A maker of small geared drives wants its own standard-size digital position servo for radio-controlled cars and aircraft. Model builders need one that steers a heavy car or moves a large control surface. It must drop into the trays they already have, plug into any common receiver, and come with a round horn for their links. It is used dry, so no protection against water is asked.

The maker assembles by hand at benches with small presses. Its tool shop builds only tools that open along one line; any tool with side cores must be bought outside.

| Need | Target or limit |
|---|---|
| Stall torque at 6 V | 12 kgf cm (1.18 N m) |
| 60° without load at 6 V | 0.12 s |
| Load held for long | 5 kg on a link, 7.25 mm from the axis |
| Travel | 90° each way from neutral |
| Lost motion at the horn | 1.5° at most |
| Tray | cut-out 41 × 20.5 mm, up to 3 mm thick; screws on 49.5 × 10 mm |
| Room, horn fitted, lead not counted | 62 × 27 × 52 mm high |
| Output fitting | 25-tooth servo spline, 5.8 mm across, with an M2.5 screw |
| Links on the horn | M2 screws, 7.25 mm from the axis |
| Supply and signal | 4.8 to 6 V; pulse of 1 to 2 ms every 20 ms for the middle 90°; three-way 2.54 mm plug |
| Mass with horn, lead wires not counted | 55 g |
| Cost to make | 12 euros |
| Volume | 20,000 a year |

The designer's answer:

**A narrow window for the ratio**

The cut-out is 20.5 mm wide, so the motor can is 17 mm across at most; at that size it clears the corner posts by 0.25 mm. A brushed iron-core motor of this size turns at 17,500 rpm on 6 V and stalls at 9.3 mN m and 2.85 A. A coreless motor would respond faster but costs more, so the 12 euros decide for iron.

Plug, lead and bridge add about 0.1 ohm to the motor's 2.1, which leaves 2.7 A and 8.9 mN m. I assume 92% efficiency a stage, 72% over four. Torque then asks for a ratio of at least 1.18 / (0.0089 × 0.72) = 184. Speed is 500°/s, or 83.3 rpm, and allows at most 17,500 / 83.3 = 210 before drag. I take 192.5:1.

**Four stages on three lines**

Three stages would be simpler. But with 2.75:1 in the last, the other two must give 8.4:1 each. A 10-tooth pinion of module 0.3 then needs a wheel of 84 teeth, 25 mm across, which is wider than the case. Four stages of 5, 4, 3.5 and 2.75 keep every wheel within 17.1 mm.

Four gears side by side would not fit the length, so they fold back. Gears 1 and 3 share a pin at y = -1.25, and gear 2 turns directly above the motor at y = -10.25. Its pin stands on a hood over the motor pinion, and its wheel is a bell that clears the hood. The output lies at y = 10.

**Teeth and pins at stall**

The last mesh carries 1.18 N m / 8.25 mm = 143 N. On the 3.6 mm of full face in mesh, at module 0.5 and a form factor of 0.3, that bends a tooth with 265 MPa. Plastic teeth would break. The forces fall to 67, 20 and 5 N toward the motor. These are the loads on the driven wheels; friction makes them about a tenth higher on the pinions. The materials follow:

- brass for the motor pinion and first wheel
- phosphor bronze for the first pinion, which runs fast on a hard pin
- 42CrMo4 for everything after that

The small pinions are shifted outward against undercut, and the wheels inward by the same amount, so the centre distances stay standard.

The centre pin is 2 mm thick and carries the 143 and 67 N of the two slow meshes, both the same way. Its lower end takes 81 N of that, 6.7 mm from the last mesh, so it bends with about 700 MPa and must be hardened. A sintered bronze bush at each end spreads the load. The upper one takes 129 N on 4 × 1.6 mm of plastic, or 20 MPa; the bare pin would double that.

**Carrying the rod's pull**

At stall a rod pulls 1.18 / 0.00725 = 163 N at the top of the horn. The output bearings stand 15.75 mm apart. The upper takes 163 × 23.5 / 15.75 from the rod and 74 N from the mesh, about 320 N; the lower takes about 160 N when the rod pulls the other way.

Plain bronze bushes are cheaper. At a friction of 0.1 on a 6 mm shaft, the upper one alone would eat 320 N × 0.1 × 3 mm = 0.1 N m, more than the torque I have to spare. So I buy two ball bearings, a 618/6 of a make rated for 440 N static (some makes list less) and an MR106 for 218 N. Each millimetre that a link stands above the horn adds 10 N to both, so links must stay low.

**A case that opens at both ends**

A shell split along the centre plane would cut every shaft seat in half. I use three parts stacked upward instead. The middle case has a deck with the lower seats of pins and output, all formed by one mould half; gears go in from above, motor and board from below. The top case holds the upper seats and the mounting tabs. Twelve ribs on the middle case locate it with 0.02 mm of play.

An aluminium case would weigh about 23 g against 13 g, and mass is already 2.5 g over. The case is PBT with 30% glass. The shaft seats need a position of 0.03 mm. An uncorrected mould won't hold that, so the seats are formed by separate core pins that are shifted after the first shots.

**Sensing and stopping**

A potentiometer under the output costs less than a magnetic sensor and its magnet. Its 220° covers the travel, and its split shaft springs in a slot of the output gear, without play. A lug on that gear meets blocks in the top case at ±95°, and the controller stays 5° short of them. At stall the lug presses with 155 N on 1.8 × 2.4 mm, about 36 MPa.

**Board and lead**

One board lies flat under the motor, whose tags are soldered straight into it. It carries the controller, a 3.3 V regulator and an H-bridge. The controller allows stall current for 2 s, then holds the motor to 0.87 A. Three thin wires rise to the potentiometer in a slack loop.

The lead leaves 2.6 mm above the base, so the case can tilt lead first through the cut-out. A rubber grommet takes its pull.

**Processes at 20,000 a year**

- **Case parts:** moulded with 0.6° of draft and no side cores. Holes and notches open up or down, along the mould's line.
- **Output gear:** metal injection moulded, because teeth, lug, spline and slot come in one shot; then tapped, hardened and ground on its journals.
- **Other gears:** turned and hobbed from bar. The first two wheels are pressed on the turned-down teeth of their pinions. The third has a round ground seat. Between hub and rim the first wheel is turned down to 0.6 mm and the third to 1 mm; left solid, they would weigh 0.9 g more.
- **Horn:** turned from aluminium bar, drilled, tapped and broached. Its disc is 20 mm across, which leaves 1.75 mm outside the link holes; at 24 mm it would weigh 0.8 g more.
- **Grommet:** the lead's slot needs a side core, so this small tool is bought outside.

**Building and opening it**

1. Press the wheels on their pinions, the motor pinion on its shaft, a bush into the top case, and bearing, bush and second pin into the middle case.
2. Slide gear 1 sideways under the hood and put the centre pin through it. Fit motor and potentiometer from below, then gear 2.
3. Press the upper bearing on the output gear. It overhangs the third wheel, so gear 3 is meshed in from the side and both go down together.
4. Grease, then close the top case.
5. Solder the board, store neutral and the ends of travel, seat the grommet, fit the cover and drive four long screws.
6. Fit the label, then the horn at neutral.

Four screws free the cover again; to reach the gears, the horn comes off too. Lifting out the board means unsoldering two motor tags; replacing it, the three potentiometer wires as well.

**Check against the brief**

- **Torque:** to be tested. Calculated 0.0089 × 192.5 × 0.72 = 1.23 N m, only 4% over.
- **Speed:** to be tested. 0.11 s without drag; I estimate 0.118 s with it.
- **5 kg held:** to be tested for heat. It needs 0.36 N m; the lasting limit is 0.39.
- **Travel:** met, ±90° with stops at ±95°.
- **Lost motion:** to be tested. The teeth give 0.4°; with all other play I estimate 1°.
- **Tray:** met for size, at 40.3 × 20.3 mm in the cut-out and slots on 49.5 × 10. Tilting in past the grommet is to be tested.
- **Room:** met, 54.6 × 20.3 × 47.1 mm.
- **Output fitting and links:** met, a 25-tooth spline of 5.8 mm with an M2.5 thread, and M2 holes at 7.25 mm.
- **Supply and signal:** to be tested. The 2.7 A at stall is within the plug's 3 A.
- **Mass:** missed. Case 12.5, motor 16, gears and bearings 20, electrics 3.5, screws 3 and horn 2.5 make about 57.5 g. With a 24 mm horn disc and solid first and third wheels it would be about 59 g. Before release, the buyer must accept the last 2.5 g or pay for a lighter motor, which the model doesn't have.
- **Cost:** not costed. The iron-core motor, the potentiometer and the one-piece output gear serve it, but parts, tools and labour have yet to be priced against the 12 euros.
- **Tools:** met for the case; the grommet's is bought outside. Missed for the output gear: its spline's tips overhang the neck below by 0.1 mm. That groove must be filled in the moulding, or this tool bought outside too.
- **Volume:** to be tested on the line; the moulds and hobbed gears are chosen for 20,000 a year.

Weak spots that stay open: there is no slip clutch, so a crash goes into the teeth; I must ask the buyer whether a servo saver in the linkage will do. The first pinion has 0.56 mm of wall and wears first; its life is to be tested under load. Without a brake, only friction resists the load when power fails; the buyer has to say whether that is enough. The gear centres depend on the corrected mould, whose parts must gauge within the 0.03 mm before any are sold.

design.py (build123d, millimetres) builds the pieces and their assembly, and ends with product, the parts list, where each made piece names the folder of its shop programs. Its other words: bodies: what moves as one, the first standing still; joins: how the copies of a body hold; joints: a tree, each at 0 in the pose drawn; stops: copies that meet at the end of a range; couples: gears, screws, belts and cables; cables: drawn only; order: each copy with the way it comes from, and how far; show: about six seconds of the product at work; yearly: how many are made in a year; spec: the ratings, loads, sizes and flows of such a product; drives: what moves each axis; tools: tool points with their payload; tolerances: datums, sizes and fits that matter, by piece. Part 1 of 2:

FILE: design.py
"""Standard-size digital RC servo, 12 kgf cm, with an aluminium disc horn."""
from collections import namedtuple
from math import acos, cos, pi, radians, sin, sqrt, tan

from build123d import *


# Case. Heights are measured from the base; y runs toward the output.
WIDTH, LENGTH, HEIGHT = 20, 40, 38
CORNER = 1
WALL, ROOF = 1, 1.2
DRAFT, SHUT_OFF = 0.6, 4  # the walls lean for the mould
SLOPE = tan(radians(DRAFT))
LOWER_SEAM, UPPER_SEAM = 6, 26.7
TAB_THICK, TAB_WIDTH, TAB_SPAN, TAB_CORNER, TAB_EDGE = 2.5, 18.8, 54.6, 0.7, 0.3
SLOT_ACROSS, SLOT_ALONG, SLOT_D, SLOT_MOUTH = 10, 49.5, 4.5, 2.7  # standard-size servo mounting pattern
CROWN, CROWN_Y, ARCH_R, SHOULDER_EDGE = 36.5, 5, 130, 0.5
PAD_TOP, PAD_WIDTH, PAD_FRONT, PAD_REAR, PAD_SLOPE, PAD_SIDE_DRAFT, PAD_EDGE = 37.3, 16.6, -14.3, -2.2, 45, 6, 0.5
SADDLE_TOP, SADDLE_WIDTH = 36.9, 15.6
STEP_WIDTH, STEP_FRONT, STEP_CORNER, STEP_DRAFT, STEP_EDGE = 17.4, -1.1, 1.2, 5, 0.2
STEP_REAR = 18.3
NOTCH_D, PIP_D, PIP_TOP, PIP_DRAFT = 4.8, 3.2, 37.6, 15
LABEL_WIDTH, LABEL_LENGTH, LABEL_Y, LABEL_THICK, LABEL_CORNER, LABEL_GAP = 14.6, 9.8, -8.1, 0.2, 0.5, 0.15
BASE_STEP, SCREW_RECESS_R = 0.8, 1.8  # the corners of the base stand back for the screws, and its long edges are chamfered
NICK_WIDE, NICK_HIGH, NICK_DEEP = 2.2, 0.4, 0.3  # in the lower seam, at the label end
BOSS_D, BOSS_TOP, BOSS_HOLE = 15.6, 40.2, 9.8
SEAM_WIDTH, SEAM_LENGTH = (s - 2 * (UPPER_SEAM - HEIGHT / 2) * SLOPE for s in (WIDTH, LENGTH))
BASE_WIDTH, BASE_LENGTH = (s + 2 * (UPPER_SEAM - LOWER_SEAM) * SLOPE for s in (SEAM_WIDTH, SEAM_LENGTH))
BASE_CORNER = CORNER + (UPPER_SEAM - LOWER_SEAM) * SLOPE

# Inside of the case
DECK, DECK_THICK, FLOOR, BASE_EDGE = 22.5, 1.5, 1.2, 0.4
DECK_UNDER = DECK - DECK_THICK
RIB, RIB_DEEP, RIB_ROOT, END_RIB_X, INSIDE_R = 0.9, 1, 0.3, 4.9, 0.3
TOP_RIB_YS, TOP_END_RIB_X, TOP_RIB_HIGH, TOP_PLAY, COVER_PLAY = (-15.4, -6, 3, 15.4), 4.2, 1.2, 0.02, 0.08
ROOM_FOOT, MOUTH = CROWN - 4, 0.2  # where the pockets of the roof start; flare of sockets
SCREW_ACROSS, SCREW_ALONG, POST_R = 15.6, 35.6, 1.95
SCREW_D, SCREW_LENGTH, SCREW_HEAD_D, SCREW_HEAD_HIGH, SCREW_PITCH = 2, 30, 3, 1.3, 0.8
SCREW_HOLE, SCREW_PILOT, SCREW_SEAT, SCREW_SEAT_D = 2.2, 1.7, 1.4, 3.3

# Gear train: four spur stages, 192.5:1; pinions are shifted out and wheels in. The slow stages, which set the horn's play, have the least backlash.
Gear = namedtuple("Gear", "module teeth shift backlash angle", defaults=[20])
ROOT_FILLET = 0.35  # modules
MOTOR_PINION, WHEEL_1 = Gear(0.3, 10, 0.4, 0.01), Gear(0.3, 50, -0.4, 0.05)
PINION_1, WHEEL_2 = Gear(0.3, 12, 0.5, 0.01), Gear(0.3, 48, -0.5, 0.04)
PINION_2, WHEEL_3 = Gear(0.4, 10, 0.4, 0.01), Gear(0.4, 35, -0.4, 0.025)
PINION_3, OUTPUT_WHEEL = Gear(0.5, 12, 0.4, 0.01), Gear(0.5, 33, -0.4, 0.025)
OUTPUT_Y = 10
CENTRE_Y = OUTPUT_Y - PINION_3.module * (PINION_3.teeth + OUTPUT_WHEEL.teeth) / 2
MOTOR_Y = CENTRE_Y - MOTOR_PINION.module * (MOTOR_PINION.teeth + WHEEL_1.teeth) / 2
PIN_D, PIN_BORE = 2, 2.03
SOCKET_D, PIN_BOSS_D = 1.98, 3.8  # the second pin is pressed into the hood
BUSH_D, BUSH_LENGTH, BUSH_SEAT_D, BUSH_BOSS_D, BUSH_PROUD = 4, 2, 3.97, 6.2, 0.1  # a bush at each end of the centre pin
CENTRE_PIN_Z, CENTRE_PIN_LENGTH, SECOND_PIN_Z, SECOND_PIN_LENGTH, PIN_END_PLAY = 21.5, 15, 26.1, 10, 0.3
WHEEL_1_FACE, PINION_1_LENGTH, STUB_1 = 1.2, 3.6, 3.9
WHEEL_2_Z, WHEEL_2_FACE, BELL_D, BELL_BORE, BELL_DEEP, BELL_HIGH = 25.15, 1.6, 9, 7.4, 3, 5
PINION_2_LENGTH, STUB_2 = 6, 4.5
PINION_3_LENGTH, WHEEL_3_FACE, STUB_3 = 6.8, 2.4, 5
GEAR_LIFT, GEAR_END_PLAY, PRESS, LEAD_IN, EDGE, SINK_ANGLE = 0.05, 0.25, 0.02, 0.3, 0.1, 120
WHEEL_RUN_OUT, SEAT_POSITION = 0.03, 0.03
THIN_1, THIN_3 = (6, 12.3, 0.6), (7.4, 10.5, 1)  # hub, rim bore and web of the first and third wheels, recessed to save mass
GEAR_1_Z = CENTRE_PIN_Z + BUSH_LENGTH + GEAR_LIFT
PINION_2_Z = WHEEL_2_Z + BELL_DEEP
PINION_3_Z = GEAR_1_Z + PINION_1_LENGTH + GEAR_LIFT
WHEEL_3_Z = PINION_3_Z + PINION_3_LENGTH - WHEEL_3_FACE
UPPER_BUSH_Z = PINION_3_Z + PINION_3_LENGTH + GEAR_END_PLAY
MOTOR_PINION_Z, MOTOR_PINION_LENGTH = 22.2, 2.8
KNURL_RIDGES, KNURL_CREST, KNURL_ROOT = 12, 1.56, 1.3
HOOD_D, HOOD_TOP, HOOD_CEILING, WINDOW_FROM = 6.8, 26.4, 25.3, 1

# Output shaft. At stall a rod in the horn and the last mesh put 330 N at most on the upper bearing (static rating 440 N) and 165 N on the lower (218 N).
Bearing = namedtuple("Bearing", "bore outside wide inner_ring outer_ring")
LOWER_BEARING, UPPER_BEARING = Bearing(6, 10, 3, 7.2, 8.8), Bearing(6, 13, 3.5, 8, 11.2)  # MR106 and 618/6
LOWER_BEARING_Z, UPPER_BEARING_Z, SHAFT_END_PLAY, SHIELD_DEEP = 20, 35.5, 0.2, 0.2
LOWER_SEAT_D, UPPER_SEAT_D = 9.97, 13.01  # the lower bearing is pressed into the deck, and the top case slides over the upper
LOWER_JOURNAL_D, UPPER_JOURNAL_D = 5.99, 6.006  # the shaft slides into the lower bearing, and the upper is pressed on
COLLAR_D, RELIEF_DEEP = 12.2, 0.3  # round the lower bearing
OUTPUT_Z, OUTPUT_WHEEL_Z, OUTPUT_FACE, SHANK_D, HUB_D, RIM_BORE, WEB = 20.2, 27.3, 3.8, 6.7, 7.4, 12.1, 1.5
SPLINE, SPLINE_D, SPLINE_ROOT, SPLINE_LENGTH = Gear(0.22, 25, 0.4, 0.02, 30), 5.8, 5.3, 3.5  # 25T servo spline
SHAFT_TOP, THREAD_D, THREAD_DEEP, CORE_D, CORE_DEEP = 43, 2.5, 5.4, 2.05, 8
KEY_SLOT_WIDE, KEY_SLOT_LONG, KEY_SLOT_DEEP, KEY_SLOT_CORNER, FUNNEL_DEEP, FUNNEL_ANGLE = 1.94, 3.6, 9.6, 0.4, 1.2, 12
TRAVEL, OVERTRAVEL = 90, 5  # the controller stays 5 degrees short of each hard stop
LUG_WIDE, LUG_HIGH, STOP_X, STOP_LONG, STOP_CLEAR = 2.4, 2.9, 6.5, 2.6, 0.45
OUTPUT_WHEEL_TOP = OUTPUT_WHEEL_Z + OUTPUT_FACE
STOP_ANGLE = TRAVEL + OVERTRAVEL

# Horn
HORN_D, HORN_TOP, HORN_THICK, HORN_EDGE = 20, 45, 2.2, 0.3
HORN_HOLES, HORN_PCD, HORN_THREAD, HORN_HOLE_MOUTH = 4, 14.5, 2, 2.2
DIMPLE_R, DIMPLE_D = 4.7, 1.6
WASHER_RECESS_D, WASHER_RECESS_DEEP, HORN_BORE = 6.5, 0.9, 2.7
HORN_HUB_D, HORN_Z, SOCKET_MINOR, SOCKET_MAJOR, SPLINE_GRIP = 9, 39.6, 5.4, 5.9, 0.01  # the socket is tight on the spline's flanks
CHIP_ROOM_D, CHIP_ROOM = 6.2, 0.6
HORN_ANGLE = 90 + 3 * 360 / SPLINE.teeth
WASHER_D, WASHER_BORE, WASHER_THICK = 6, 2.7, 0.5  # ISO 7089 M2.5
CAP_HEAD_D, CAP_HEAD_HIGH, CAP_KEY, CAP_KEY_DEEP, CAP_LENGTH = 4.5, 2.5, 2, 1.4, 6  # ISO 4762 M2.5x6

# Motor, potentiometer, board and lead
MOTOR_D, MOTOR_LENGTH, MOTOR_BOSS_D, MOTOR_BOSS_HIGH, MOTOR_SHAFT_D = 17, 16.5, 4.6, 0.9, 1.5
MOTOR_SCREW_PITCH, MOTOR_SCREW_D, MOTOR_SCREW_LENGTH, MOTOR_SCREW_HOLE = 11, 1.6, 4, 1.8
TAG_PITCH, TAG_WIDE, TAG_THICK, TAG_LONG = 11, 1.2, 0.3, 2.1
MOTOR_EDGE, MOTOR_END_WALL, ARMATURE_D, AIR_GAP, ROTOR_END_PLAY, SLEEVE_PLAY = 0.5, 3.2, 12, 0.3, 0.1, 0.02
MOTOR_SCREW_HEAD_D, MOTOR_SCREW_HEAD_HIGH, MOTOR_SCREW_LEAD = 3.2, 1.3, 0.35  # ISO 7045 M1.6x4
CRADLE_PLAY, CRADLE_Z, PILOT_PLAY = 0.25, 14, 0.015
POT_Z, POT_SIDE, POT_HIGH, POT_BUSH_D, POT_BUSH_HIGH, POT_SHAFT_D, POT_SHAFT_HIGH = 18.5, 11, 5, 4, 1.3, 3, 5
POT_FLATS, POT_SLIT, POT_SLIT_DEEP = 2, 0.5, 4  # the slot closes each prong of the split shaft by 0.03: 3 N, no play, and it slides with 1 N
POT_CORNER, POT_BACK, POT_LUG_X, POT_LUG_PITCH, POT_LUG_WIDE, POT_LUG_LONG = 0.8, 1, -4.5, 2.5, 1, 2
EAR_SPAN, EAR_WIDE, EAR_THICK = 17.4, 3.8, 1
POT_SCREW_PITCH, POT_SCREW_LENGTH, POT_BOSS_D, POT_BOSS_TOP = 14.4, 5, 3.7, 24
BOARD_WIDTH, BOARD_FRONT, BOARD_REAR, BOARD_THICK, BOARD_Z, BOARD_NOTCH, BOARD_FILLET = 17.4, -18.6, 15.4, 1, 3.2, 3.6, 1
BOARD_BOSS_HOLE, TAG_HOLE, LEAD_HOLE, POT_WIRE_HOLE = 5.2, 1.5, 0.9, 0.6
CLAMP_YS, LEDGE_X, BOARD_PLAY = (-4.4, 13.6), 7.8, 0.2
LEAD_PADS = [(x, 13.2) for x in (-2.2, 0, 2.2)]  # ground, supply, signal
POT_PADS = [(-6.4, y) for y in (9.6, 11.6, 13.6)]  # ground, wiper, 3.3 V
WIRE_D, POT_WIRE_D = 1.2, 0.5
LOOP_X, LOOP_Y, LOOP_PITCH, LOOP_R = 3, 8, 1.4, 1.6  # slack in the potentiometer's wires
NECK_WIDE, NECK_SQUEEZE, GROMMET_PLAY = 5.8, 0.5, 0.1
BLOCK_WIDE, BLOCK_LONG, TOE_WIDE, TOE_LONG, TOE_SQUEEZE, GROMMET_EDGE = 9.2, 3.1, 1.5, 2.3, 0.35, 0.5
TAIL_WIDE, TAIL_HIGH, TAIL_LONG, TAIL_CORNER = 7.2, 3, 2.5, 0.9
LEAD_Z = BOARD_Z - WIRE_D / 2  # it runs out level from under the board, so low that the case tilts, lead first, into the standard 41 x 20.5 cut-out of a tray up to 3 thick
NECK_HIGH = 2 * (LEAD_Z - FLOOR)
SLIT_WIDE, SLIT_HIGH = 3 * WIRE_D, WIRE_D
PLUG_WIDE, PLUG_LONG, PLUG_THICK, PLUG_PITCH = 7.9, 14, 2.7, 2.54  # three-way servo plug
PLUG_KEY, PLUG_SOCKET, PLUG_SOCKET_DEEP, PLUG_CRIMP, PLUG_CRIMP_DEEP = 0.6, 0.9, 6, 1.7, 3
PLUG_AT, PLUG_ANGLE = (-9, 102), -90
LEAD_WAY = [(-5.5, 43, 2.8, 20, 0.02), (-12.5, 60, 2.4, 26, 0.02), (-23, 79, 2, 27, 0.02), (-27, 94, 1.5, 0, 0), (-19, 102, PLUG_THICK / 2, PLUG_ANGLE, 0)]  # x, y, z, heading, fall

ABOVE, BELOW = [0, 0, 1], [0, 0, -1]
UPRIGHT = (Align.CENTER, Align.CENTER, Align.MIN)
HANGING = (Align.CENTER, Align.CENTER, Align.MAX)
SCREW_PLACES = [(sx * SCREW_ACROSS / 2, sy * SCREW_ALONG / 2) for sy in (-1, 1) for sx in (-1, 1)]


def up(z):
    return Plane.XY.offset(z)


def down(z):
    """A sketch plane that looks down; y keeps its sense."""
    return Plane((0, 0, z), x_dir=(-1, 0, 0), z_dir=(0, 0, -1))


def polar(r, angle):
    return (r * cos(angle), r * sin(angle))


def tip_d(gear):
    return gear.module * (gear.teeth + 2 + 2 * gear.shift)


def root_d(gear):
    return gear.module * (gear.teeth - 2.5 + 2 * gear.shift)


def half_tooth(gear, r, thin):
    """Half the angle that a tooth spans at radius r."""
    pitch_r, angle = gear.module * gear.teeth / 2, radians(gear.angle)
    thick = gear.module * (pi / 2 + 2 * gear.shift * tan(angle)) - gear.backlash - thin
    roll = acos(min(1, pitch_r * cos(angle) / r))
    return thick / (2 * pitch_r) + tan(angle) - angle - (tan(roll) - roll)


def tooth_arcs(gear, tip, root, thin, hollow=0):
    """Three points on each flank, tip and root of an involute outline; the first tooth lies on +X. The roots are rounded over the height hollow."""
    step = 2 * pi / gear.teeth
    radii = [root / 2 + hollow, (root / 2 + hollow + tip / 2) / 2, tip / 2]
    arcs = []
    for k in range(gear.teeth):
        rise = [polar(r, k * step - half_tooth(gear, r, thin)) for r in radii]
        fall = [polar(r, k * step + half_tooth(gear, r, thin)) for r in reversed(radii)]
        onward = polar(radii[0], (k + 1) * step - half_tooth(gear, radii[0], thin))
        arcs += [rise, [rise[-1], polar(tip / 2, k * step), fall[0]], fall, [fall[-1], polar(root / 2, (k + 0.5) * step), onward]]
    return arcs


def toothed(gear, tip, root, thin=0, hollow=0):
    return Face(Wire([Edge.make_three_point_arc(*arc) for arc in tooth_arcs(gear, tip, root, thin, hollow)]))


def tooth_gaps(gear):
    """What the hob takes from a blank."""
    with BuildSketch() as gaps:
        Circle(tip_d(gear) / 2 + 0.1)
        add(toothed(gear, tip_d(gear) + 0.03, root_d(gear), hollow=ROOT_FILLET * gear.module), mode=Mode.SUBTRACT)
    return gaps.sketch


def section(points):
    """Half the section of a turned piece, from (diameter, z) points."""
    with BuildSketch(Plane.XZ) as half:
        Polygon(*[(d / 2, z) for d, z in points], align=None)
    return half.sketch


def meshing(turn, gear, mate, toward):
    """The angle at which mate, lying in the direction toward, meshes with a gear that stands at turn."""
    return (toward + 180 + (180 + (toward - turn) * gear.teeth) / mate.teeth) % 360


def arch(drop):
    """All that lies above the shoulder's arch, lowered by drop."""
    with BuildSketch(Plane.YZ) as above:
        with Locations((0, CROWN)):
            Rectangle(LENGTH + 2, 10)
        with Locations((CROWN_Y, CROWN - ARCH_R)):
            Circle(ARCH_R - drop, mode=Mode.SUBTRACT)
    return above.sketch


def posts(radius):
    """The four corner posts, each rounded about its screw."""
    side = 8
    with BuildSketch() as corners:
        with GridLocations(SCREW_ACROSS + side - 2 * radius, SCREW_ALONG + side - 2 * radius, 2, 2):
            RectangleRounded(side, side, radius)
    return corners.sketch


def inside(width, length, play=0):
    """The room within the walls at a seam of that size."""
    with BuildSketch() as room:
        Rectangle(width - 2 * (WALL + play), length - 2 * (WALL + play))
    return room.sketch


def top_case_skin():
    """The top case before it is hollowed."""
    foot = CROWN - 3
    with BuildPart() as pad:
        run, spread = (PAD_TOP - foot) / tan(radians(PAD_SLOPE)), (PAD_TOP - foot) * tan(radians(PAD_SIDE_DRAFT))
        with BuildSketch(up(foot)):
            with Locations((0, (PAD_FRONT - run + PAD_REAR + spread) / 2)):
                RectangleRounded(PAD_WIDTH + 2 * spread, PAD_REAR + spread - PAD_FRONT + run, 2 * PAD_EDGE)
        with BuildSketch(up(PAD_TOP)):
            with Locations((0, (PAD_FRONT + PAD_REAR) / 2)):
                RectangleRounded(PAD_WIDTH, PAD_REAR - PAD_FRONT, 2 * PAD_EDGE)
        loft(ruled=True)
        with BuildSketch(up(PAD_TOP)):
            with Locations((0, LABEL_Y)):
                RectangleRounded(LABEL_WIDTH + 2 * LABEL_GAP, LABEL_LENGTH + 2 * LABEL_GAP, LABEL_CORNER + LABEL_GAP)
        extrude(amount=-LABEL_THICK, mode=Mode.SUBTRACT)
    with BuildPart() as step:
        spread = 2 * (HEIGHT - foot) * tan(radians(STEP_DRAFT))
        with BuildSketch(up(foot)):
            with Locations((0, (STEP_FRONT + STEP_REAR) / 2)):
                RectangleRounded(STEP_WIDTH + spread, STEP_REAR - STEP_FRONT + spread, STEP_CORNER + spread / 2)
        extrude(amount=HEIGHT - foot, taper=STEP_DRAFT)
        fillet(step.edges().group_by(Axis.Z)[-1], STEP_EDGE)
        with BuildSketch(down(HEIGHT)):
            with Locations((0, CENTRE_Y)):
                Circle(NOTCH_D / 2)
        extrude(amount=HEIGHT - SADDLE_TOP, taper=STEP_DRAFT, mode=Mode.SUBTRACT)
    with BuildPart() as tabs:
        with BuildSketch(up(UPPER_SEAM)):
            RectangleRounded(TAB_WIDTH, TAB_SPAN, TAB_CORNER)
        extrude(amount=TAB_THICK, taper=2 * DRAFT)
        fillet(tabs.edges().group_by(Axis.Z)[-1], TAB_EDGE)
        with BuildSketch(down(UPPER_SEAM + TAB_THICK)):
            with GridLocations(SLOT_ACROSS, SLOT_ALONG, 2, 2):
                Circle(SLOT_D / 2 + TAB_THICK * 2 * SLOPE)
        extrude(amount=TAB_THICK, taper=2 * DRAFT, mode=Mode.SUBTRACT)
        with BuildSketch(down(UPPER_SEAM + TAB_THICK)):
            with GridLocations(SLOT_ACROSS, SLOT_ALONG + SLOT_D, 2, 2):
                Rectangle(SLOT_MOUTH + TAB_THICK * 4 * SLOPE, SLOT_D)
        extrude(amount=TAB_THICK, taper=2 * DRAFT, mode=Mode.SUBTRACT)
    with BuildPart() as skin:
        with BuildSketch(up(UPPER_SEAM)):
            RectangleRounded(SEAM_WIDTH, SEAM_LENGTH, CORNER)
        extrude(amount=HEIGHT - UPPER_SEAM, taper=DRAFT)
        extrude(arch(0), amount=WIDTH, both=True, mode=Mode.SUBTRACT)
        fillet(skin.faces().sort_by(Axis.Z)[-1].edges(), SHOULDER_EDGE)
        add([tabs.part, pad.part, step.part])
        with BuildSketch(down(SADDLE_TOP)):  # floor of the groove between pad and step
            with Locations((0, CENTRE_Y)):
                Rectangle(SADDLE_WIDTH, NOTCH_D)
        extrude(amount=SADDLE_TOP - foot, taper=-PAD_SIDE_DRAFT)
        with BuildSketch(up(SADDLE_TOP)):
            with Locations((0, CENTRE_Y)):
                Circle(PIP_D / 2)
        extrude(amount=PIP_TOP - SADDLE_TOP, taper=PIP_DRAFT)
        with BuildSketch(up(HEIGHT)):  # bearing boss
            with Locations((0, OUTPUT_Y)):
                Circle(BOSS_D / 2)
        extrude(amount=BOSS_TOP - HEIGHT, taper=STEP_DRAFT)
        fillet(skin.edges().group_by(Axis.Z)[-1], SHOULDER_EDGE)
    return skin.part


def stop_blocks():
    """The lug of the output gear meets these with its whole flank, 40 MPa at stall."""
    with BuildSketch() as blocks:
        with Locations(Location((0, OUTPUT_Y), 90 - STOP_ANGLE)):
            with Locations((STOP_X, -LUG_WIDE / 2)):
                Rectangle(WIDTH / 2 - STOP_X, STOP_LONG, align=(Align.MIN, Align.MAX))
        mirror(about=Plane.YZ)
    return blocks.sketch


def socket(d, deep, way):
    """A blind seat with a flared mouth at the origin; way is 1 upward and -1 downward."""
    with BuildPart() as seat:
        revolve(section([(0, 0), (d + 2 * MOUTH, 0), (d, way * LEAD_IN), (d, way * deep), (0, way * deep)][::way]), Axis.Z)
    return seat.part


def make_top_case():
    ceiling, seat_top = SADDLE_TOP - WALL, UPPER_BEARING_Z + UPPER_BEARING.wide + SHAFT_END_PLAY
    seat_foot, bush_foot, pin_foot = UPPER_BEARING_Z - LEAD_IN, UPPER_BUSH_Z + BUSH_PROUD, PINION_2_Z + PINION_2_LENGTH + GEAR_END_PLAY
    stop_foot, pocket_rear = OUTPUT_WHEEL_TOP + STOP_CLEAR, OUTPUT_Y - BOSS_D / 2
    with BuildPart() as room:  # gear room; the step is left solid round the bearing
        extrude(up(UPPER_SEAM) * inside(SEAM_WIDTH, SEAM_LENGTH), amount=HEIGHT - UPPER_SEAM, taper=DRAFT)
        extrude(arch(ROOF), amount=WIDTH, both=True, mode=Mode.SUBTRACT)
        fillet(room.faces().sort_by(Axis.Z)[-1].edges(), INSIDE_R)
        with BuildSketch(up(ROOM_FOOT)):
            with Locations((0, (PAD_FRONT + pocket_rear) / 2)):
                RectangleRounded(PAD_WIDTH - 2 * ROOF + 1, pocket_rear - PAD_FRONT, CORNER)
        extrude(amount=ceiling - ROOM_FOOT, taper=PAD_SIDE_DRAFT)
        extrude(up(UPPER_SEAM) * posts(POST_R), amount=ceiling - UPPER_SEAM, taper=-DRAFT, mode=Mode.SUBTRACT)
        for y, d, foot in ((CENTRE_Y, BUSH_BOSS_D, bush_foot), (MOTOR_Y, PIN_BOSS_D + 2 * MOUTH, pin_foot)):
            with BuildSketch(up(foot)):
                with Locations((0, y)):
                    Circle(d / 2)
            extrude(amount=ceiling - foot, taper=-SHUT_OFF, mode=Mode.SUBTRACT)
        with BuildSketch(up(seat_foot - LEAD_IN)):  # ribs that tie the centre pin's boss to the walls and to the bearing's seat
            with Locations((0, CENTRE_Y)):
                Rectangle(WIDTH, RIB)
                Rectangle(BUSH_BOSS_D - RIB, pocket_rear - CENTRE_Y, align=(Align.CENTER, Align.MIN))
        extrude(amount=ceiling - seat_foot + LEAD_IN, taper=-DRAFT, mode=Mode.SUBTRACT)
        extrude(up(stop_foot) * stop_blocks(), amount=ceiling - stop_foot, dir=ABOVE, taper=-DRAFT, mode=Mode.SUBTRACT)
    with BuildPart() as case:
        add(top_case_skin())
        add(room.part, mode=Mode.SUBTRACT)
        with Locations((0, OUTPUT_Y, seat_foot)):
            Cone(UPPER_SEAT_D / 2 + MOUTH + (seat_foot - stop_foot) * SLOPE, UPPER_SEAT_D / 2 + MOUTH, seat_foot - stop_foot, align=HANGING, mode=Mode.SUBTRACT)
            add(socket(UPPER_SEAT_D, seat_top - seat_foot, 1), mode=Mode.SUBTRACT)
            Cylinder(BOSS_HOLE / 2, BOSS_TOP - seat_foot, align=UPRIGHT, mode=Mode.SUBTRACT)
        with Locations((0, CENTRE_Y, bush_foot)):
            add(socket(BUSH_SEAT_D, BUSH_LENGTH - BUSH_PROUD, 1), mode=Mode.SUBTRACT)
            Cylinder(PIN_D / 2 + EDGE, CENTRE_PIN_Z + CENTRE_PIN_LENGTH + PIN_END_PLAY - bush_foot, align=UPRIGHT, mode=Mode.SUBTRACT)
        with Locations((0, MOTOR_Y, pin_foot)):
            add(socket(PIN_D, SECOND_PIN_Z + SECOND_PIN_LENGTH + PIN_END_PLAY - pin_foot, 1), mode=Mode.SUBTRACT)
        for x, y in SCREW_PLACES:  # the posts are cored up to the roof
            deep = CROWN - ARCH_R + sqrt(ARCH_R**2 - (y - CROWN_Y) ** 2) - ROOF - UPPER_SEAM
            with Locations((x, y, UPPER_SEAM)):
                Cone(SCREW_PILOT / 2 + deep * SLOPE / 2, SCREW_PILOT / 2 - deep * SLOPE / 2, deep, align=UPRIGHT, mode=Mode.SUBTRACT)
                Cone(SCREW_HOLE / 2, SCREW_PILOT / 2, LEAD_IN, align=UPRIGHT, mode=Mode.SUBTRACT)
    return case.part


def hood():
    """The hood that carries gear 2's pin over the motor pinion."""
    with BuildPart() as cap:
        with BuildSketch(up(DECK_UNDER)):
            with Locations((0, MOTOR_Y)):
                Circle(HOOD_D / 2 + DECK_THICK * tan(radians(SHUT_OFF)))
        extrude(amount=HOOD_TOP - DECK_UNDER, taper=SHUT_OFF)
    return cap.part


def locating_ribs(seam, width, length, side_ys, end_x, way, past, root, play):
    """Ribs that grow out of the walls and posts from the height root, and stand past a seam (way 1: above it) to locate the next case part."""
    plane, back = (up, down) if way > 0 else (down, up)
    tip, wall_x, wall_y, post_x = seam + way * past, width / 2 - WALL, length / 2 - WALL, SCREW_ACROSS / 2 - POST_R + RIB_ROOT
    with BuildPart() as room:
        extrude(plane(seam) * inside(width, length, play), amount=past, taper=DRAFT)
        extrude(plane(seam) * posts(POST_R + play), amount=past, taper=-DRAFT, mode=Mode.SUBTRACT)
        chamfer(room.faces().sort_by(Axis.Z)[::way][-1].edges(), LEAD_IN)
        extrude(back(seam) * inside(width, length, -WALL), amount=abs(root - seam))
    with BuildPart() as ribs:
        with BuildSketch(back(tip)):
            with Locations(*[(0, y) for y in side_ys]):
                with GridLocations(2 * wall_x + RIB_ROOT - RIB_DEEP, 0, 2, 1):
                    Rectangle(RIB_DEEP + RIB_ROOT, RIB)
            with GridLocations(end_x + post_x, 2 * wall_y + RIB_ROOT - RIB_DEEP, 2, 2):
                Rectangle(post_x - end_x, RIB_DEEP + RIB_ROOT)
        extrude(amount=abs(root - tip), taper=-DRAFT)
        add(room.part, mode=Mode.INTERSECT)
    return ribs.part


def screw_cores(way):
    """The upper (1) or lower (-1) halves of the middle case's screw holes, whose core pins meet half way."""
    half = (UPPER_SEAM - LOWER_SEAM) / 2
    with BuildPart() as cores:
        with Locations(*[Location((x, y, LOWER_SEAM + half), (90 - 90 * way, 0, 0)) for x, y in SCREW_PLACES]):
            Cone(SCREW_HOLE / 2, SCREW_HOLE / 2 + half * SLOPE, half, align=UPRIGHT)
    return cores.part


def middle_case_skin():
    """The middle case as the mould's upper half forms it: the outside, and the gear deck with every seat on it."""
    collar_top, bush_top, pin_top = LOWER_BEARING_Z + LOWER_BEARING.wide, CENTRE_PIN_Z + BUSH_LENGTH - BUSH_PROUD, PINION_2_Z - GEAR_LIFT
    with BuildPart() as tub:
        extrude(down(UPPER_SEAM) * inside(SEAM_WIDTH, SEAM_LENGTH), amount=UPPER_SEAM - DECK, taper=DRAFT)
        fillet(tub.edges().group_by(Axis.Z)[0], INSIDE_R)
        extrude(down(UPPER_SEAM) * posts(POST_R + EDGE), amount=UPPER_SEAM - DECK, taper=-DRAFT, mode=Mode.SUBTRACT)
        with BuildSketch(down(POT_BOSS_TOP)):  # over the potentiometer's screws
            with Locations((0, OUTPUT_Y)):
                with GridLocations(POT_SCREW_PITCH + POT_BOSS_D / 2, 0, 2, 1):
                    SlotCenterToCenter(POT_BOSS_D / 2, POT_BOSS_D)
        extrude(amount=POT_BOSS_TOP - DECK, taper=-DRAFT, mode=Mode.SUBTRACT)
    with BuildPart() as skin:
        with BuildSketch(up(LOWER_SEAM)):
            RectangleRounded(BASE_WIDTH, BASE_LENGTH, BASE_CORNER)
        extrude(amount=UPPER_SEAM - LOWER_SEAM, taper=DRAFT)
        add(tub.part, mode=Mode.SUBTRACT)
        add([hood(), locating_ribs(UPPER_SEAM, SEAM_WIDTH, SEAM_LENGTH, TOP_RIB_YS, TOP_END_RIB_X, 1, TOP_RIB_HIGH, DECK, TOP_PLAY)])
        for y, d, foot, top in ((OUTPUT_Y, COLLAR_D, DECK, collar_top), (CENTRE_Y, BUSH_BOSS_D, DECK, bush_top), (MOTOR_Y, PIN_BOSS_D, HOOD_TOP, pin_top)):
            with Locations((0, y, foot)):
                Cone(d / 2 + MOUTH, d / 2, top - foot, align=UPRIGHT)
        with Locations((0, OUTPUT_Y, collar_top)):  # one core pin forms the lower bearing's seat and the potentiometer's pilot
            add(socket(LOWER_SEAT_D, LOWER_BEARING.wide, -1), mode=Mode.SUBTRACT)
            Cylinder(LOWER_BEARING.outer_ring / 2, LOWER_BEARING.wide + RELIEF_DEEP, align=HANGING, mode=Mode.SUBTRACT)
            Cylinder(POT_BUSH_D / 2 + PILOT_PLAY, collar_top - POT_Z, align=HANGING, mode=Mode.SUBTRACT)
        with Locations((0, CENTRE_Y, bush_top)):
            add(socket(BUSH_SEAT_D, bush_top - CENTRE_PIN_Z, -1), mode=Mode.SUBTRACT)
        with Locations((0, MOTOR_Y, pin_top)):
            add(socket(SOCKET_D, pin_top - SECOND_PIN_Z, -1), mode=Mode.SUBTRACT)
        add(screw_cores(1), mode=Mode.SUBTRACT)
    return skin.part


def notch_width(z):
    return NECK_WIDE + 2 * (z - FLOOR) * tan(radians(SHUT_OFF))


def grommet_notch():
    """The opening for the grommet, through the cover's end wall."""
    with BuildPart() as notch:
        with BuildSketch(down(LOWER_SEAM)):
            with Locations((0, LENGTH / 2)):
                Rectangle(notch_width(LOWER_SEAM), 4 * WALL)
        extrude(amount=LOWER_SEAM - FLOOR, taper=SHUT_OFF)
    return notch.part


def seam_nick():
    with BuildPart() as nick:
        with BuildSketch(down(LOWER_SEAM)):
            with Locations((0, -BASE_LENGTH / 2 + NICK_DEEP)):
                Rectangle(NICK_WIDE, WALL, align=(Align.CENTER, Align.MAX))
        extrude(amount=NICK_HIGH, taper=SHUT_OFF)
    return nick.part


def make_middle_case():
    deep = DECK_UNDER - LOWER_SEAM
    board_top, clamp_z = BOARD_Z + BOARD_THICK, FLOOR + NECK_HIGH
    clamp_y = BASE_LENGTH / 2 - WALL - BLOCK_LONG
    with BuildPart() as cradle:  # curved wall between motor and potentiometer
        with BuildSketch(down(DECK_UNDER)):
            with Locations((0, MOTOR_Y)):
                Circle(MOTOR_D / 2 + CRADLE_PLAY + WALL + EDGE)
        extrude(amount=DECK_UNDER - CRADLE_Z, taper=DRAFT)
        with BuildSketch(up(CRADLE_Z)):
            with Locations((0, CLAMP_YS[0] - LENGTH / 2)):
                Rectangle(2 * WIDTH, LENGTH)
        extrude(amount=DECK_UNDER - CRADLE_Z, mode=Mode.SUBTRACT)
        with BuildSketch(down(DECK_UNDER)):
            with Locations((0, CLAMP_YS[0])):
                Rectangle(WIDTH, RIB + 2 * (DECK_UNDER - board_top) * SLOPE)
        extrude(amount=DECK_UNDER - CRADLE_Z, taper=DRAFT)
        with BuildSketch(up(CRADLE_Z)):
            with Locations((0, MOTOR_Y)):
                Circle(MOTOR_D / 2 + CRADLE_PLAY + (DECK_UNDER - CRADLE_Z) * SLOPE)
        extrude(amount=DECK_UNDER - CRADLE_Z, taper=DRAFT, mode=Mode.SUBTRACT)
    with BuildPart() as room:
        extrude(up(LOWER_SEAM) * inside(BASE_WIDTH, BASE_LENGTH), amount=deep, taper=DRAFT)
        extrude(down(DECK_UNDER) * posts(POST_R + deep * SLOPE), amount=deep, taper=DRAFT, mode=Mode.SUBTRACT)
        fillet(room.edges() - room.edges().group_by(Axis.Z)[0], INSIDE_R)
        add(cradle.part, mode=Mode.SUBTRACT)
        with BuildSketch(up(POT_Z)):  # the lower bearing's cup, tied to three walls by the potentiometer's screw bosses and the grommet's rib
            with Locations((0, OUTPUT_Y)):
                Circle(COLLAR_D / 2)
        extrude(amount=DECK_UNDER - POT_Z, taper=-DRAFT, mode=Mode.SUBTRACT)
        with BuildSketch(up(POT_Z)):
            with Locations((0, OUTPUT_Y)):
                Rectangle(WIDTH, POT_BOSS_D)
        extrude(amount=DECK_UNDER - POT_Z, taper=-DRAFT, mode=Mode.SUBTRACT)
        with BuildSketch(up(clamp_z)):  # a rib that presses the grommet's block onto the lead
            with Locations((0, clamp_y)):
                Rectangle(WIRE_D, BLOCK_LONG + RIB_ROOT, align=(Align.CENTER, Align.MIN))
        clamp = extrude(amount=DECK_UNDER - clamp_z, taper=-DRAFT, mode=Mode.PRIVATE)
    with BuildPart() as window:  # gear 1 reaches the motor pinion through it
        with BuildSketch(up(DECK_UNDER)):
            with Locations((0, MOTOR_Y + WINDOW_FROM + HOOD_D / 2)):
                Rectangle(2 * HOOD_D, HOOD_D)
        extrude(amount=HOOD_CEILING - DECK_UNDER, taper=DRAFT)
        add(hood(), mode=Mode.INTERSECT)
    with BuildPart() as case:
        add(middle_case_skin())
        add([room.part, window.part, screw_cores(-1)], mode=Mode.SUBTRACT)
        add([clamp, locating_ribs(LOWER_SEAM, BASE_WIDTH, BASE_LENGTH, CLAMP_YS, END_RIB_X, -1, LOWER_SEAM - board_top, DECK_UNDER, COVER_PLAY)])  # the board lies against the ribs' ends
        with BuildSketch(down(LOWER_SEAM)):  # tongue that closes the cover's notch over the grommet
            with Locations((0, (BASE_LENGTH - WALL) / 2)):
                Rectangle(notch_width(LOWER_SEAM) - 2 * COVER_PLAY, WALL)
        extrude(amount=LOWER_SEAM - clamp_z, taper=SHUT_OFF)
        with Locations((0, OUTPUT_Y, POT_Z)):
            Cone(POT_BUSH_D / 2 + PILOT_PLAY + LEAD_IN, POT_BUSH_D / 2 + PILOT_PLAY, LEAD_IN, align=UPRIGHT, mode=Mode.SUBTRACT)
            with GridLocations(POT_SCREW_PITCH, 0, 2, 1):
                pilot = POT_SCREW_LENGTH - EAR_THICK + 2 * LEAD_IN
                Cone(SCREW_PILOT / 2 + pilot * SLOPE / 2, SCREW_PILOT / 2 - pilot * SLOPE / 2, pilot, align=UPRIGHT, mode=Mode.SUBTRACT)
        with Locations((0, MOTOR_Y, DECK_UNDER)):
            add(socket(MOTOR_BOSS_D + 2 * PILOT_PLAY, MOTOR_BOSS_HIGH + EDGE, 1), mode=Mode.SUBTRACT)
            Cone(MOTOR_BOSS_D / 2, MOTOR_BOSS_D / 2 - (HOOD_CEILING - DECK_UNDER) * SLOPE, HOOD_CEILING - DECK_UNDER, align=UPRIGHT, mode=Mode.SUBTRACT)
            with GridLocations(MOTOR_SCREW_PITCH, 0, 2, 1):
                Cylinder(MOTOR_SCREW_HOLE / 2, DECK_THICK, align=UPRIGHT, mode=Mode.SUBTRACT)
    return case.part


def bottom_cover_skin():
    """The bottom cover before it is hollowed."""
    with BuildPart() as skin:
        with BuildSketch(down(LOWER_SEAM)):
            RectangleRounded(BASE_WIDTH, BASE_LENGTH, BASE_CORNER)
        extrude(amount=LOWER_SEAM, taper=DRAFT)
        extrude(down(BASE_STEP) * posts(SCREW_RECESS_R), amount=BASE_STEP, taper=-SHUT_OFF, mode=Mode.SUBTRACT)
        sides = skin.edges().group_by(Axis.Z)[0].sort_by(Axis.X)
        chamfer([sides.first, sides.last], BASE_STEP - EDGE)
        ends = skin.edges().group_by(Axis.Z)[0].sort_by(Axis.Y)
        fillet([ends.first, ends.last], BASE_EDGE)
        with Locations(*[(x, y, SCREW_SEAT) for x, y in SCREW_PLACES]):
            Cylinder(SCREW_SEAT_D / 2, SCREW_SEAT, align=HANGING, mode=Mode.SUBTRACT)
    return skin.part


def make_bottom_cover():
    with BuildPart() as room:
        extrude(down(LOWER_SEAM) * inside(BASE_WIDTH, BASE_LENGTH), amount=LOWER_SEAM - FLOOR, taper=DRAFT)
        fillet(room.edges().group_by(Axis.Z)[0], INSIDE_R)
        extrude(down(LOWER_SEAM) * posts(POST_R), amount=LOWER_SEAM - FLOOR, taper=-DRAFT, mode=Mode.SUBTRACT)
        extrude(down(SCREW_SEAT + FLOOR) * posts(SCREW_RECESS_R + WALL), amount=SCREW_SEAT, taper=-DRAFT, mode=Mode.SUBTRACT)
        with BuildSketch(up(FLOOR)):  # ledges that back the board in a knock
            with Locations(*[(0, y) for y in CLAMP_YS]):
                with GridLocations(LEDGE_X + WIDTH / 2, 0, 2, 1):
                    Rectangle(WIDTH / 2 - LEDGE_X, RIB)
        extrude(amount=BOARD_Z - BOARD_PLAY - FLOOR, taper=DRAFT, mode=Mode.SUBTRACT)
    with BuildPart() as cover:
        add(bottom_cover_skin())
        add([room.part, grommet_notch(), seam_nick()], mode=Mode.SUBTRACT)
        with Locations(*[(x, y, SCREW_SEAT) for x, y in SCREW_PLACES]):
            Cone(SCREW_HOLE / 2, SCREW_HOLE / 2 + (LOWER_SEAM - SCREW_SEAT) * SLOPE, LOWER_SEAM - SCREW_SEAT, align=UPRIGHT, mode=Mode.SUBTRACT)
    return cover.part


def make_label():
    with BuildPart() as label:
        with BuildSketch():
            RectangleRounded(LABEL_WIDTH, LABEL_LENGTH, LABEL_CORNER)
        extrude(amount=LABEL_THICK)
    return label.part


def make_grommet():
    """Origin: on the lead's centre line, at the outer face of the end wall. Drawn unsqueezed.

    The case squeezes neck and block onto the lead over 4 mm, the block bears a pull against the wall, and two toes press the board up against its ribs.
    """
    wall, high = WALL + GROMMET_PLAY, NECK_HIGH + NECK_SQUEEZE
    with BuildPart() as grommet:
        with BuildSketch(Plane.XZ):
            Trapezoid(notch_width(FLOOR + high), high, 90 - SHUT_OFF, rotation=180)
        extrude(amount=wall)
        with BuildSketch(Plane.XZ.offset(wall)):
            RectangleRounded(BLOCK_WIDE, high, GROMMET_EDGE)
        extrude(amount=BLOCK_LONG)
        with BuildSketch(Plane.XZ.offset(wall + BLOCK_LONG)):
            with Locations((0, -high / 2)):
                with GridLocations(BLOCK_WIDE - TOE_WIDE, 0, 2, 1):
                    RectangleRounded(TOE_WIDE, BOARD_Z - FLOOR + TOE_SQUEEZE, GROMMET_EDGE, align=(Align.CENTER, Align.MIN))
        extrude(amount=TOE_LONG)
        with BuildSketch(Plane.XZ):
            RectangleRounded(TAIL_WIDE, TAIL_HIGH, TAIL_CORNER)
        extrude(amount=-TAIL_LONG)
        with BuildSketch(Plane.XZ):
            SlotOverall(SLIT_WIDE, SLIT_HIGH)
        extrude(amount=wall + BLOCK_LONG, both=True, mode=Mode.SUBTRACT)
    return grommet.part


def bore(d, z0, z1, edge=EDGE):
    """A bore with both mouths broken, from its upper end down."""
    return [(d + 2 * edge, z1), (d, z1 - edge), (d, z0 + edge), (d + 2 * edge, z0)]


def rim(d, z0, z1, edge=EDGE):
    """A rim with both edges broken, from its lower end up."""
    return [(d - 2 * edge, z0), (d, z0 + edge), (d, z1 - edge), (d - 2 * edge, z1)]


def pinion_outside(gear, length, stub_d, stub_length):
    """A pinion's blank, with its upper end turned down to a seat for the wheel."""
    tip, stub = tip_d(gear), stub_d + PRESS
    return [(tip - 2 * LEAD_IN, 0), (tip, LEAD_IN), (tip, length - stub_length), (stub, length - stub_length), (stub, length - LEAD_IN), (stub - 1.2 * LEAD_IN, length)]


def pinion(gear, length, stub_d, stub_length):
    with BuildPart() as part:
        revolve(section(pinion_outside(gear, length, stub_d, stub_length) + bore(PIN_BORE, 0, length)), Axis.Z)
        extrude(tooth_gaps(gear), amount=length, mode=Mode.SUBTRACT)
    return part.part


def make_first_pinion():
    return pinion(PINION_1, PINION_1_LENGTH, STUB_1, WHEEL_1_FACE)


def make_second_pinion():
    return pinion(PINION_2, PINION_2_LENGTH, STUB_2, BELL_HIGH - BELL_DEEP)


def make_third_pinion():
    return pinion(PINION_3, PINION_3_LENGTH, STUB_3, WHEEL_3_FACE)


def make_motor_pinion():
    with BuildPart() as part:
        revolve(section(rim(tip_d(MOTOR_PINION), 0, MOTOR_PINION_LENGTH, LEAD_IN) + bore(MOTOR_SHAFT_D, 0, MOTOR_PINION_LENGTH)), Axis.Z)
        extrude(tooth_gaps(MOTOR_PINION), amount=MOTOR_PINION_LENGTH, mode=Mode.SUBTRACT)
    return part.part


def spline_hole(mate, stub_d):
    """The form of a pinion's turned-down teeth, less the press."""
    return mate, stub_d, root_d(mate), PRESS / 2, ROOT_FILLET * mate.module


def sink_depth(stub_d):
    """To the point of the countersink that leads a pinion's stub into its wheel."""
    return (stub_d / 2 + MOUTH) / tan(radians(SINK_ANGLE / 2))


def flat_wheel(gear, face, stub_d, thin, mate=None):
    """A wheel whose upper face is recessed between hub and rim, and whose hole is countersunk on both faces; the hole is round, or broached to the turned-down teeth of the pinion mate."""
    hub_d, rim_bore, web = thin
    with BuildPart() as wheel:
        revolve(section([(tip_d(gear), 0), (tip_d(gear), face), (rim_bore, face), (rim_bore, web), (hub_d, web), (hub_d, face), (0, face), (0, 0)]), Axis.Z)
        extrude(tooth_gaps(gear), amount=face, mode=Mode.SUBTRACT)
        if mate:
            extrude(toothed(*spline_hole(mate, stub_d)), amount=face, mode=Mode.SUBTRACT)
        else:
            Hole(stub_d / 2)
        Cone(stub_d / 2 + MOUTH, 0, sink_depth(stub_d), align=UPRIGHT, mode=Mode.SUBTRACT)
        with Locations((0, 0, face)):
            Cone(0, stub_d / 2 + MOUTH, sink_depth(stub_d), align=HANGING, mode=Mode.SUBTRACT)
    return wheel.part


def make_first_wheel():
    return flat_wheel(WHEEL_1, WHEEL_1_FACE, STUB_1, THIN_1, PINION_1)


def make_third_wheel():
    return flat_wheel(WHEEL_3, WHEEL_3_FACE, STUB_3, THIN_3)


def bell_outside():
    return rim(tip_d(WHEEL_2), 0, WHEEL_2_FACE) + [(BELL_D, WHEEL_2_FACE), (BELL_D, BELL_HIGH - LEAD_IN), (BELL_D - 2 * LEAD_IN, BELL_HIGH)]


def make_second_wheel():
    """A bell that stands over the hood of the motor pinion."""
    with BuildPart() as wheel:
        revolve(section(bell_outside() + [(0, BELL_HIGH), (0, BELL_DEEP), (BELL_BORE, BELL_DEEP), (BELL_BORE, 0)]), Axis.Z)
        extrude(tooth_gaps(WHEEL_2), amount=WHEEL_2_FACE, mode=Mode.SUBTRACT)
        extrude(toothed(*spline_hole(PINION_2, STUB_2)), amount=BELL_HIGH, mode=Mode.SUBTRACT)
        with Locations((0, 0, BELL_HIGH)):
            Cone(0, STUB_2 / 2 + MOUTH, sink_depth(STUB_2), align=HANGING, mode=Mode.SUBTRACT)
    return wheel.part


# Heights on the output gear, from its lower end
G_SHANK, G_WHEEL, G_WHEEL_TOP, G_SHOULDER, G_TOP = (z - OUTPUT_Z for z in (LOWER_BEARING_Z + LOWER_BEARING.wide, OUTPUT_WHEEL_Z, OUTPUT_WHEEL_TOP, UPPER_BEARING_Z, SHAFT_TOP))
G_SPLINE, G_WEB = G_TOP - SPLINE_LENGTH, G_WHEEL_TOP - WEB


def output_blank(stock=0):
    """The output gear as moulded, with teeth, stop lug, spline, key slot and the thread's core hole, and with stock on its two journals."""
    lower, upper = LOWER_JOURNAL_D + 2 * stock, UPPER_JOURNAL_D + 2 * stock
    shaft = [(0, 0), (LOWER_JOURNAL_D - 2 * LEAD_IN, 0), (lower - stock / 2, LEAD_IN + stock), (lower, G_SHANK), (SHANK_D - EDGE, G_SHANK), (SHANK_D, G_WEB - LEAD_IN),
             (SHANK_D + 2 * LEAD_IN, G_WEB), (HUB_D + 2 * LEAD_IN, G_WEB), (HUB_D + 2 * LEAD_IN, G_WHEEL_TOP), (HUB_D + EDGE, G_WHEEL_TOP + LEAD_IN), (HUB_D, G_SHOULDER),
             (upper, G_SHOULDER), (upper - stock / 2, G_SPLINE - LEAD_IN - EDGE), (SPLINE_D - 2 * EDGE, G_SPLINE - EDGE), (SPLINE_D - 2 * EDGE, G_SPLINE), (0, G_SPLINE)]
    with BuildPart() as spline:
        extrude(up(G_SPLINE) * toothed(SPLINE, SPLINE_D, SPLINE_ROOT), amount=SPLINE_LENGTH)
        revolve(section([(SPLINE_D - 2 * LEAD_IN, G_TOP + EDGE), (SPLINE_D + 2 * EDGE, G_TOP - LEAD_IN), (SPLINE_D + 2 * EDGE, G_TOP + EDGE)]), Axis.Z, mode=Mode.SUBTRACT)
    with BuildSketch() as lug:  # it stands on the side of the wheel that never meshes
        Circle(tip_d(OUTPUT_WHEEL) / 2)
        Rectangle(tip_d(OUTPUT_WHEEL), LUG_WIDE, align=(Align.MIN, Align.CENTER), mode=Mode.INTERSECT)
    with BuildPart() as blank:
        extrude(up(G_WHEEL) * toothed(OUTPUT_WHEEL, tip_d(OUTPUT_WHEEL), root_d(OUTPUT_WHEEL), hollow=ROOT_FILLET * OUTPUT_WHEEL.module), amount=OUTPUT_FACE)
        extrude(up(G_WHEEL) * lug.sketch, amount=OUTPUT_FACE)
        extrude(up(G_WHEEL_TOP) * lug.sketch, amount=LUG_HIGH, taper=DRAFT)
        revolve(section([(0, G_WHEEL), (RIM_BORE + EDGE, G_WHEEL), (RIM_BORE, G_WEB - LEAD_IN), (RIM_BORE - 2 * LEAD_IN, G_WEB), (0, G_WEB)]), Axis.Z, mode=Mode.SUBTRACT)
        revolve(section(shaft), Axis.Z)
        add(spline.part)
        revolve(section([(0, G_TOP), (THREAD_D + 2 * EDGE, G_TOP), (CORE_D, G_TOP - LEAD_IN), (CORE_D, G_TOP - CORE_DEEP), (0, G_TOP - CORE_DEEP)]), Axis.Z, mode=Mode.SUBTRACT)
        with BuildSketch():  # the slot goes on as a core, to thin the shaft for sintering
            RectangleRounded(KEY_SLOT_LONG, KEY_SLOT_WIDE, KEY_SLOT_CORNER)
        extrude(amount=KEY_SLOT_DEEP, mode=Mode.SUBTRACT)
        with BuildSketch():  # a funnel that finds the potentiometer's flats
            flare = FUNNEL_DEEP * tan(radians(FUNNEL_ANGLE))
            RectangleRounded(KEY_SLOT_LONG + 2 * flare, KEY_SLOT_WIDE + 2 * flare, KEY_SLOT_CORNER + flare)
        extrude(amount=FUNNEL_DEEP, taper=FUNNEL_ANGLE, mode=Mode.SUBTRACT)
    return blank.part


def make_output_gear():
    with BuildPart() as gear:
        add(output_blank())
        with Locations((0, 0, G_TOP)):
            Hole(THREAD_D / 2, THREAD_DEEP)
    return gear.part


# Heights on the horn, from the lower face of its hub
H_TOP, H_SOCKET = HORN_TOP - HORN_Z, SHAFT_TOP - HORN_Z


def horn_outside():
    return [(HORN_HUB_D - 2 * HORN_EDGE, 0), (HORN_HUB_D, HORN_EDGE), (HORN_HUB_D, H_TOP - HORN_THICK)] + rim(HORN_D, H_TOP - HORN_THICK, H_TOP, HORN_EDGE)

def make_horn():
    hollow = [(WASHER_RECESS_D, H_TOP), (WASHER_RECESS_D, H_TOP - WASHER_RECESS_DEEP), (HORN_BORE, H_TOP - WASHER_RECESS_DEEP), (HORN_BORE, H_SOCKET),
              (CHIP_ROOM_D, H_SOCKET), (CHIP_ROOM_D, H_SOCKET - CHIP_ROOM), (SOCKET_MINOR - EDGE, H_SOCKET - CHIP_ROOM), (SOCKET_MINOR - EDGE, LEAD_IN + EDGE / 2), (SOCKET_MINOR + 2 * LEAD_IN, 0)]
    with BuildPart() as horn:
        revolve(section(horn_outside() + hollow), Axis.Z)
        extrude(toothed(SPLINE, SOCKET_MAJOR, SOCKET_MINOR, SPLINE_GRIP), amount=H_SOCKET - CHIP_ROOM, mode=Mode.SUBTRACT)
        with Locations((0, 0, H_TOP)):
            with PolarLocations(HORN_PCD / 2, HORN_HOLES):
                CounterSinkHole(HORN_THREAD / 2, HORN_HOLE_MOUTH / 2, counter_sink_angle=90)
            with Locations((DIMPLE_R, 0)):
                Cone(0, DIMPLE_D / 2, DIMPLE_D / 2, align=HANGING, mode=Mode.SUBTRACT)
    return horn.part


def board_outline():
    with BuildSketch() as outline:
        with Locations((0, BOARD_FRONT)):
            Rectangle(BOARD_WIDTH, BOARD_REAR - BOARD_FRONT, align=(Align.CENTER, Align.MIN))
            with GridLocations(BOARD_WIDTH, 0, 2, 1):
                Rectangle(2 * BOARD_NOTCH, 2 * BOARD_NOTCH, mode=Mode.SUBTRACT)
        fillet(outline.vertices(), BOARD_FILLET)
    return outline.sketch


def make_control_board():
    with BuildPart() as board:
        extrude(board_outline(), amount=BOARD_THICK)
        with Locations((0, MOTOR_Y)):
            Hole(BOARD_BOSS_HOLE / 2)
            with GridLocations(TAG_PITCH, 0, 2, 1):
                Hole(TAG_HOLE / 2)
        with Locations(*LEAD_PADS):
            Hole(LEAD_HOLE / 2)
        with Locations(*POT_PADS):
            Hole(POT_WIRE_HOLE / 2)
    return board.part


# Bought parts

def make_motor_can():
    """Origin: the middle of the front face. Can, magnets, end cap and solder tags."""
    with BuildPart() as can:
        Cylinder(MOTOR_D / 2, MOTOR_LENGTH, align=HANGING)
        fillet(can.edges().filter_by(GeomType.CIRCLE), MOTOR_EDGE)
        with Locations((0, 0, -MOTOR_LENGTH / 2)):
            Cylinder(MOTOR_BOSS_D / 2, MOTOR_LENGTH + 2 * MOTOR_BOSS_HIGH)
            Cylinder(ARMATURE_D / 2 + AIR_GAP, MOTOR_LENGTH - 2 * MOTOR_END_WALL, mode=Mode.SUBTRACT)
        with Locations((0, 0, -MOTOR_LENGTH)):
            Cylinder(MOTOR_SHAFT_D / 2 + SLEEVE_PLAY, 2 * MOTOR_LENGTH, align=UPRIGHT, mode=Mode.SUBTRACT)
            with GridLocations(TAG_PITCH, 0, 2, 1):
                Box(TAG_THICK, TAG_WIDE, TAG_LONG, align=HANGING)
        with GridLocations(MOTOR_SCREW_PITCH, 0, 2, 1):
            Cylinder(MOTOR_SCREW_D / 2, MOTOR_END_WALL, align=HANGING, mode=Mode.SUBTRACT)
    return can.part


def make_motor_rotor():
    """Origin: as for the can. Shaft and wound armature."""
    seat = MOTOR_PINION_Z - DECK_UNDER
    with BuildPart() as rotor:
        with Locations((0, 0, 2 * ROTOR_END_PLAY - MOTOR_LENGTH)):
            Cylinder(MOTOR_SHAFT_D / 2, MOTOR_LENGTH - 2 * ROTOR_END_PLAY + seat, align=UPRIGHT)
        with BuildSketch(up(seat)):  # straight knurl under the pinion
            Circle(KNURL_CREST / 2)
            with PolarLocations(KNURL_CREST / 2, KNURL_RIDGES):
                RegularPolygon((KNURL_CREST - KNURL_ROOT) / 2, 4, mode=Mode.SUBTRACT)
        extrude(amount=MOTOR_PINION_LENGTH - LEAD_IN)
        with Locations((0, 0, seat + MOTOR_PINION_LENGTH)):
            Cone(MOTOR_SHAFT_D / 2, KNURL_ROOT / 2, LEAD_IN, align=HANGING)
        with Locations((0, 0, -MOTOR_LENGTH / 2)):
            Cylinder(ARMATURE_D / 2, MOTOR_LENGTH - 2 * (MOTOR_END_WALL + ROTOR_END_PLAY))
    return rotor.part


def make_potentiometer():
    """Origin: the middle of the face that carries the bush and the two slotted ears."""
    with BuildPart() as pot:
        with BuildSketch():
            RectangleRounded(POT_SIDE, POT_SIDE, POT_CORNER)
        extrude(amount=-POT_HIGH)
        with BuildSketch():
            RectangleRounded(EAR_SPAN, EAR_WIDE, POT_CORNER / 2)
            with GridLocations(POT_SCREW_PITCH + SCREW_HOLE, 0, 2, 1):
                SlotCenterToCenter(SCREW_HOLE, SCREW_HOLE, mode=Mode.SUBTRACT)
        extrude(amount=-EAR_THICK)
        Cylinder(POT_BUSH_D / 2, POT_BUSH_HIGH, align=UPRIGHT)
        with Locations((0, 0, POT_BACK - POT_HIGH)):
            Cylinder(POT_SHAFT_D / 2 + SLEEVE_PLAY, POT_HIGH + POT_BUSH_HIGH, align=UPRIGHT, mode=Mode.SUBTRACT)
        with Locations((POT_LUG_X, 0, -POT_HIGH)):
            with GridLocations(0, POT_LUG_PITCH, 1, 3):
                Box(TAG_THICK, POT_LUG_WIDE, POT_LUG_LONG, align=HANGING)
    return pot.part


def make_potentiometer_shaft():
    """Origin: as for the body. Its flatted end is split, and springs in the output gear's slot, which leaves it free along the axis."""
    with BuildPart() as shaft:
        with Locations((0, 0, POT_SHAFT_HIGH)):
            Cylinder(POT_SHAFT_D / 2, POT_SHAFT_HIGH + POT_HIGH - POT_BACK - GEAR_LIFT, align=HANGING)
            with GridLocations(0, POT_FLATS + POT_SHAFT_D, 1, 2):
                Box(POT_SHAFT_D, POT_SHAFT_D, POT_SHAFT_HIGH - POT_BUSH_HIGH, align=HANGING, mode=Mode.SUBTRACT)
        chamfer(shaft.edges().group_by(Axis.Z)[-1], MOUTH)
        with Locations((0, 0, POT_SHAFT_HIGH)):
            Box(2 * POT_SHAFT_D, POT_SLIT, POT_SLIT_DEEP, align=HANGING, mode=Mode.SUBTRACT)
    return shaft.part


def ring(outside, bore, high):
    with BuildPart() as part:
        Cylinder(outside / 2, high, align=UPRIGHT)
        Hole(bore / 2)
    return part.part


def outer_ring(bearing):
    """With its balls and their cage or shields."""
    with BuildPart() as outer:
        add(ring(bearing.outside, bearing.outer_ring, bearing.wide))
        with Locations((0, 0, SHIELD_DEEP)):
            add(ring(bearing.outer_ring, bearing.inner_ring + 2 * SLEEVE_PLAY, bearing.wide - 2 * SHIELD_DEEP))
    return outer.part


def make_lower_bearing_inner_ring():
    return ring(LOWER_BEARING.inner_ring, LOWER_BEARING.bore, LOWER_BEARING.wide)


def make_lower_bearing_outer_ring():
    return outer_ring(LOWER_BEARING)


def make_upper_bearing_inner_ring():
    return ring(UPPER_BEARING.inner_ring, UPPER_BEARING.bore, UPPER_BEARING.wide)


def make_upper_bearing_outer_ring():
    return outer_ring(UPPER_BEARING)


def make_pin_bush():
    with BuildPart() as bush:
        revolve(section(rim(BUSH_D, 0, BUSH_LENGTH) + bore(PIN_D, 0, BUSH_LENGTH)), Axis.Z)
    return bush.part


def pin(d, length):
    with BuildPart() as part:
        Cylinder(d / 2, length, align=UPRIGHT)
        chamfer(part.edges().filter_by(GeomType.CIRCLE), d / 10)
    return part.part


def make_centre_pin():
    return pin(PIN_D, CENTRE_PIN_LENGTH)


def make_second_pin():
    return pin(PIN_D, SECOND_PIN_LENGTH)


def pan_screw(d, length, head_d, head_high):
    """Origin: under the head; the shank points to -z."""
    with BuildPart() as screw:
        Cylinder(head_d / 2, head_high, align=UPRIGHT)
        fillet(screw.edges().group_by(Axis.Z)[-1], 0.45 * head_high)
        Cylinder(d / 2, length, align=HANGING)
        chamfer(screw.edges().group_by(Axis.Z)[0], 0.12 * d)
        with BuildSketch(down(head_high)):
            Rectangle(0.55 * head_d, 0.15 * head_d)
            Rectangle(0.15 * head_d, 0.55 * head_d)
        extrude(amount=0.6 * head_high, mode=Mode.SUBTRACT)
    return screw.part


def make_case_screw():
    return pan_screw(SCREW_D, SCREW_LENGTH, SCREW_HEAD_D, SCREW_HEAD_HIGH)


def make_motor_screw():
    return pan_screw(MOTOR_SCREW_D, MOTOR_SCREW_LENGTH, MOTOR_SCREW_HEAD_D, MOTOR_SCREW_HEAD_HIGH)


def make_potentiometer_screw():
    return pan_screw(SCREW_D, POT_SCREW_LENGTH, SCREW_HEAD_D, SCREW_HEAD_HIGH)


def make_horn_screw():
    with BuildPart() as screw:
        Cylinder(CAP_HEAD_D / 2, CAP_HEAD_HIGH, align=UPRIGHT)
        Cylinder(THREAD_D / 2, CAP_LENGTH, align=HANGING)
        ends = screw.edges().group_by(Axis.Z)
        chamfer(ends[0] + ends[-1], THREAD_D / 10)
        with BuildSketch(down(CAP_HEAD_HIGH)):
            RegularPolygon(CAP_KEY / 2, 6, major_radius=False)
        extrude(amount=CAP_KEY_DEEP, mode=Mode.SUBTRACT)
    return screw.part


def make_horn_washer():
    return ring(WASHER_D, WASHER_BORE, WASHER_THICK)
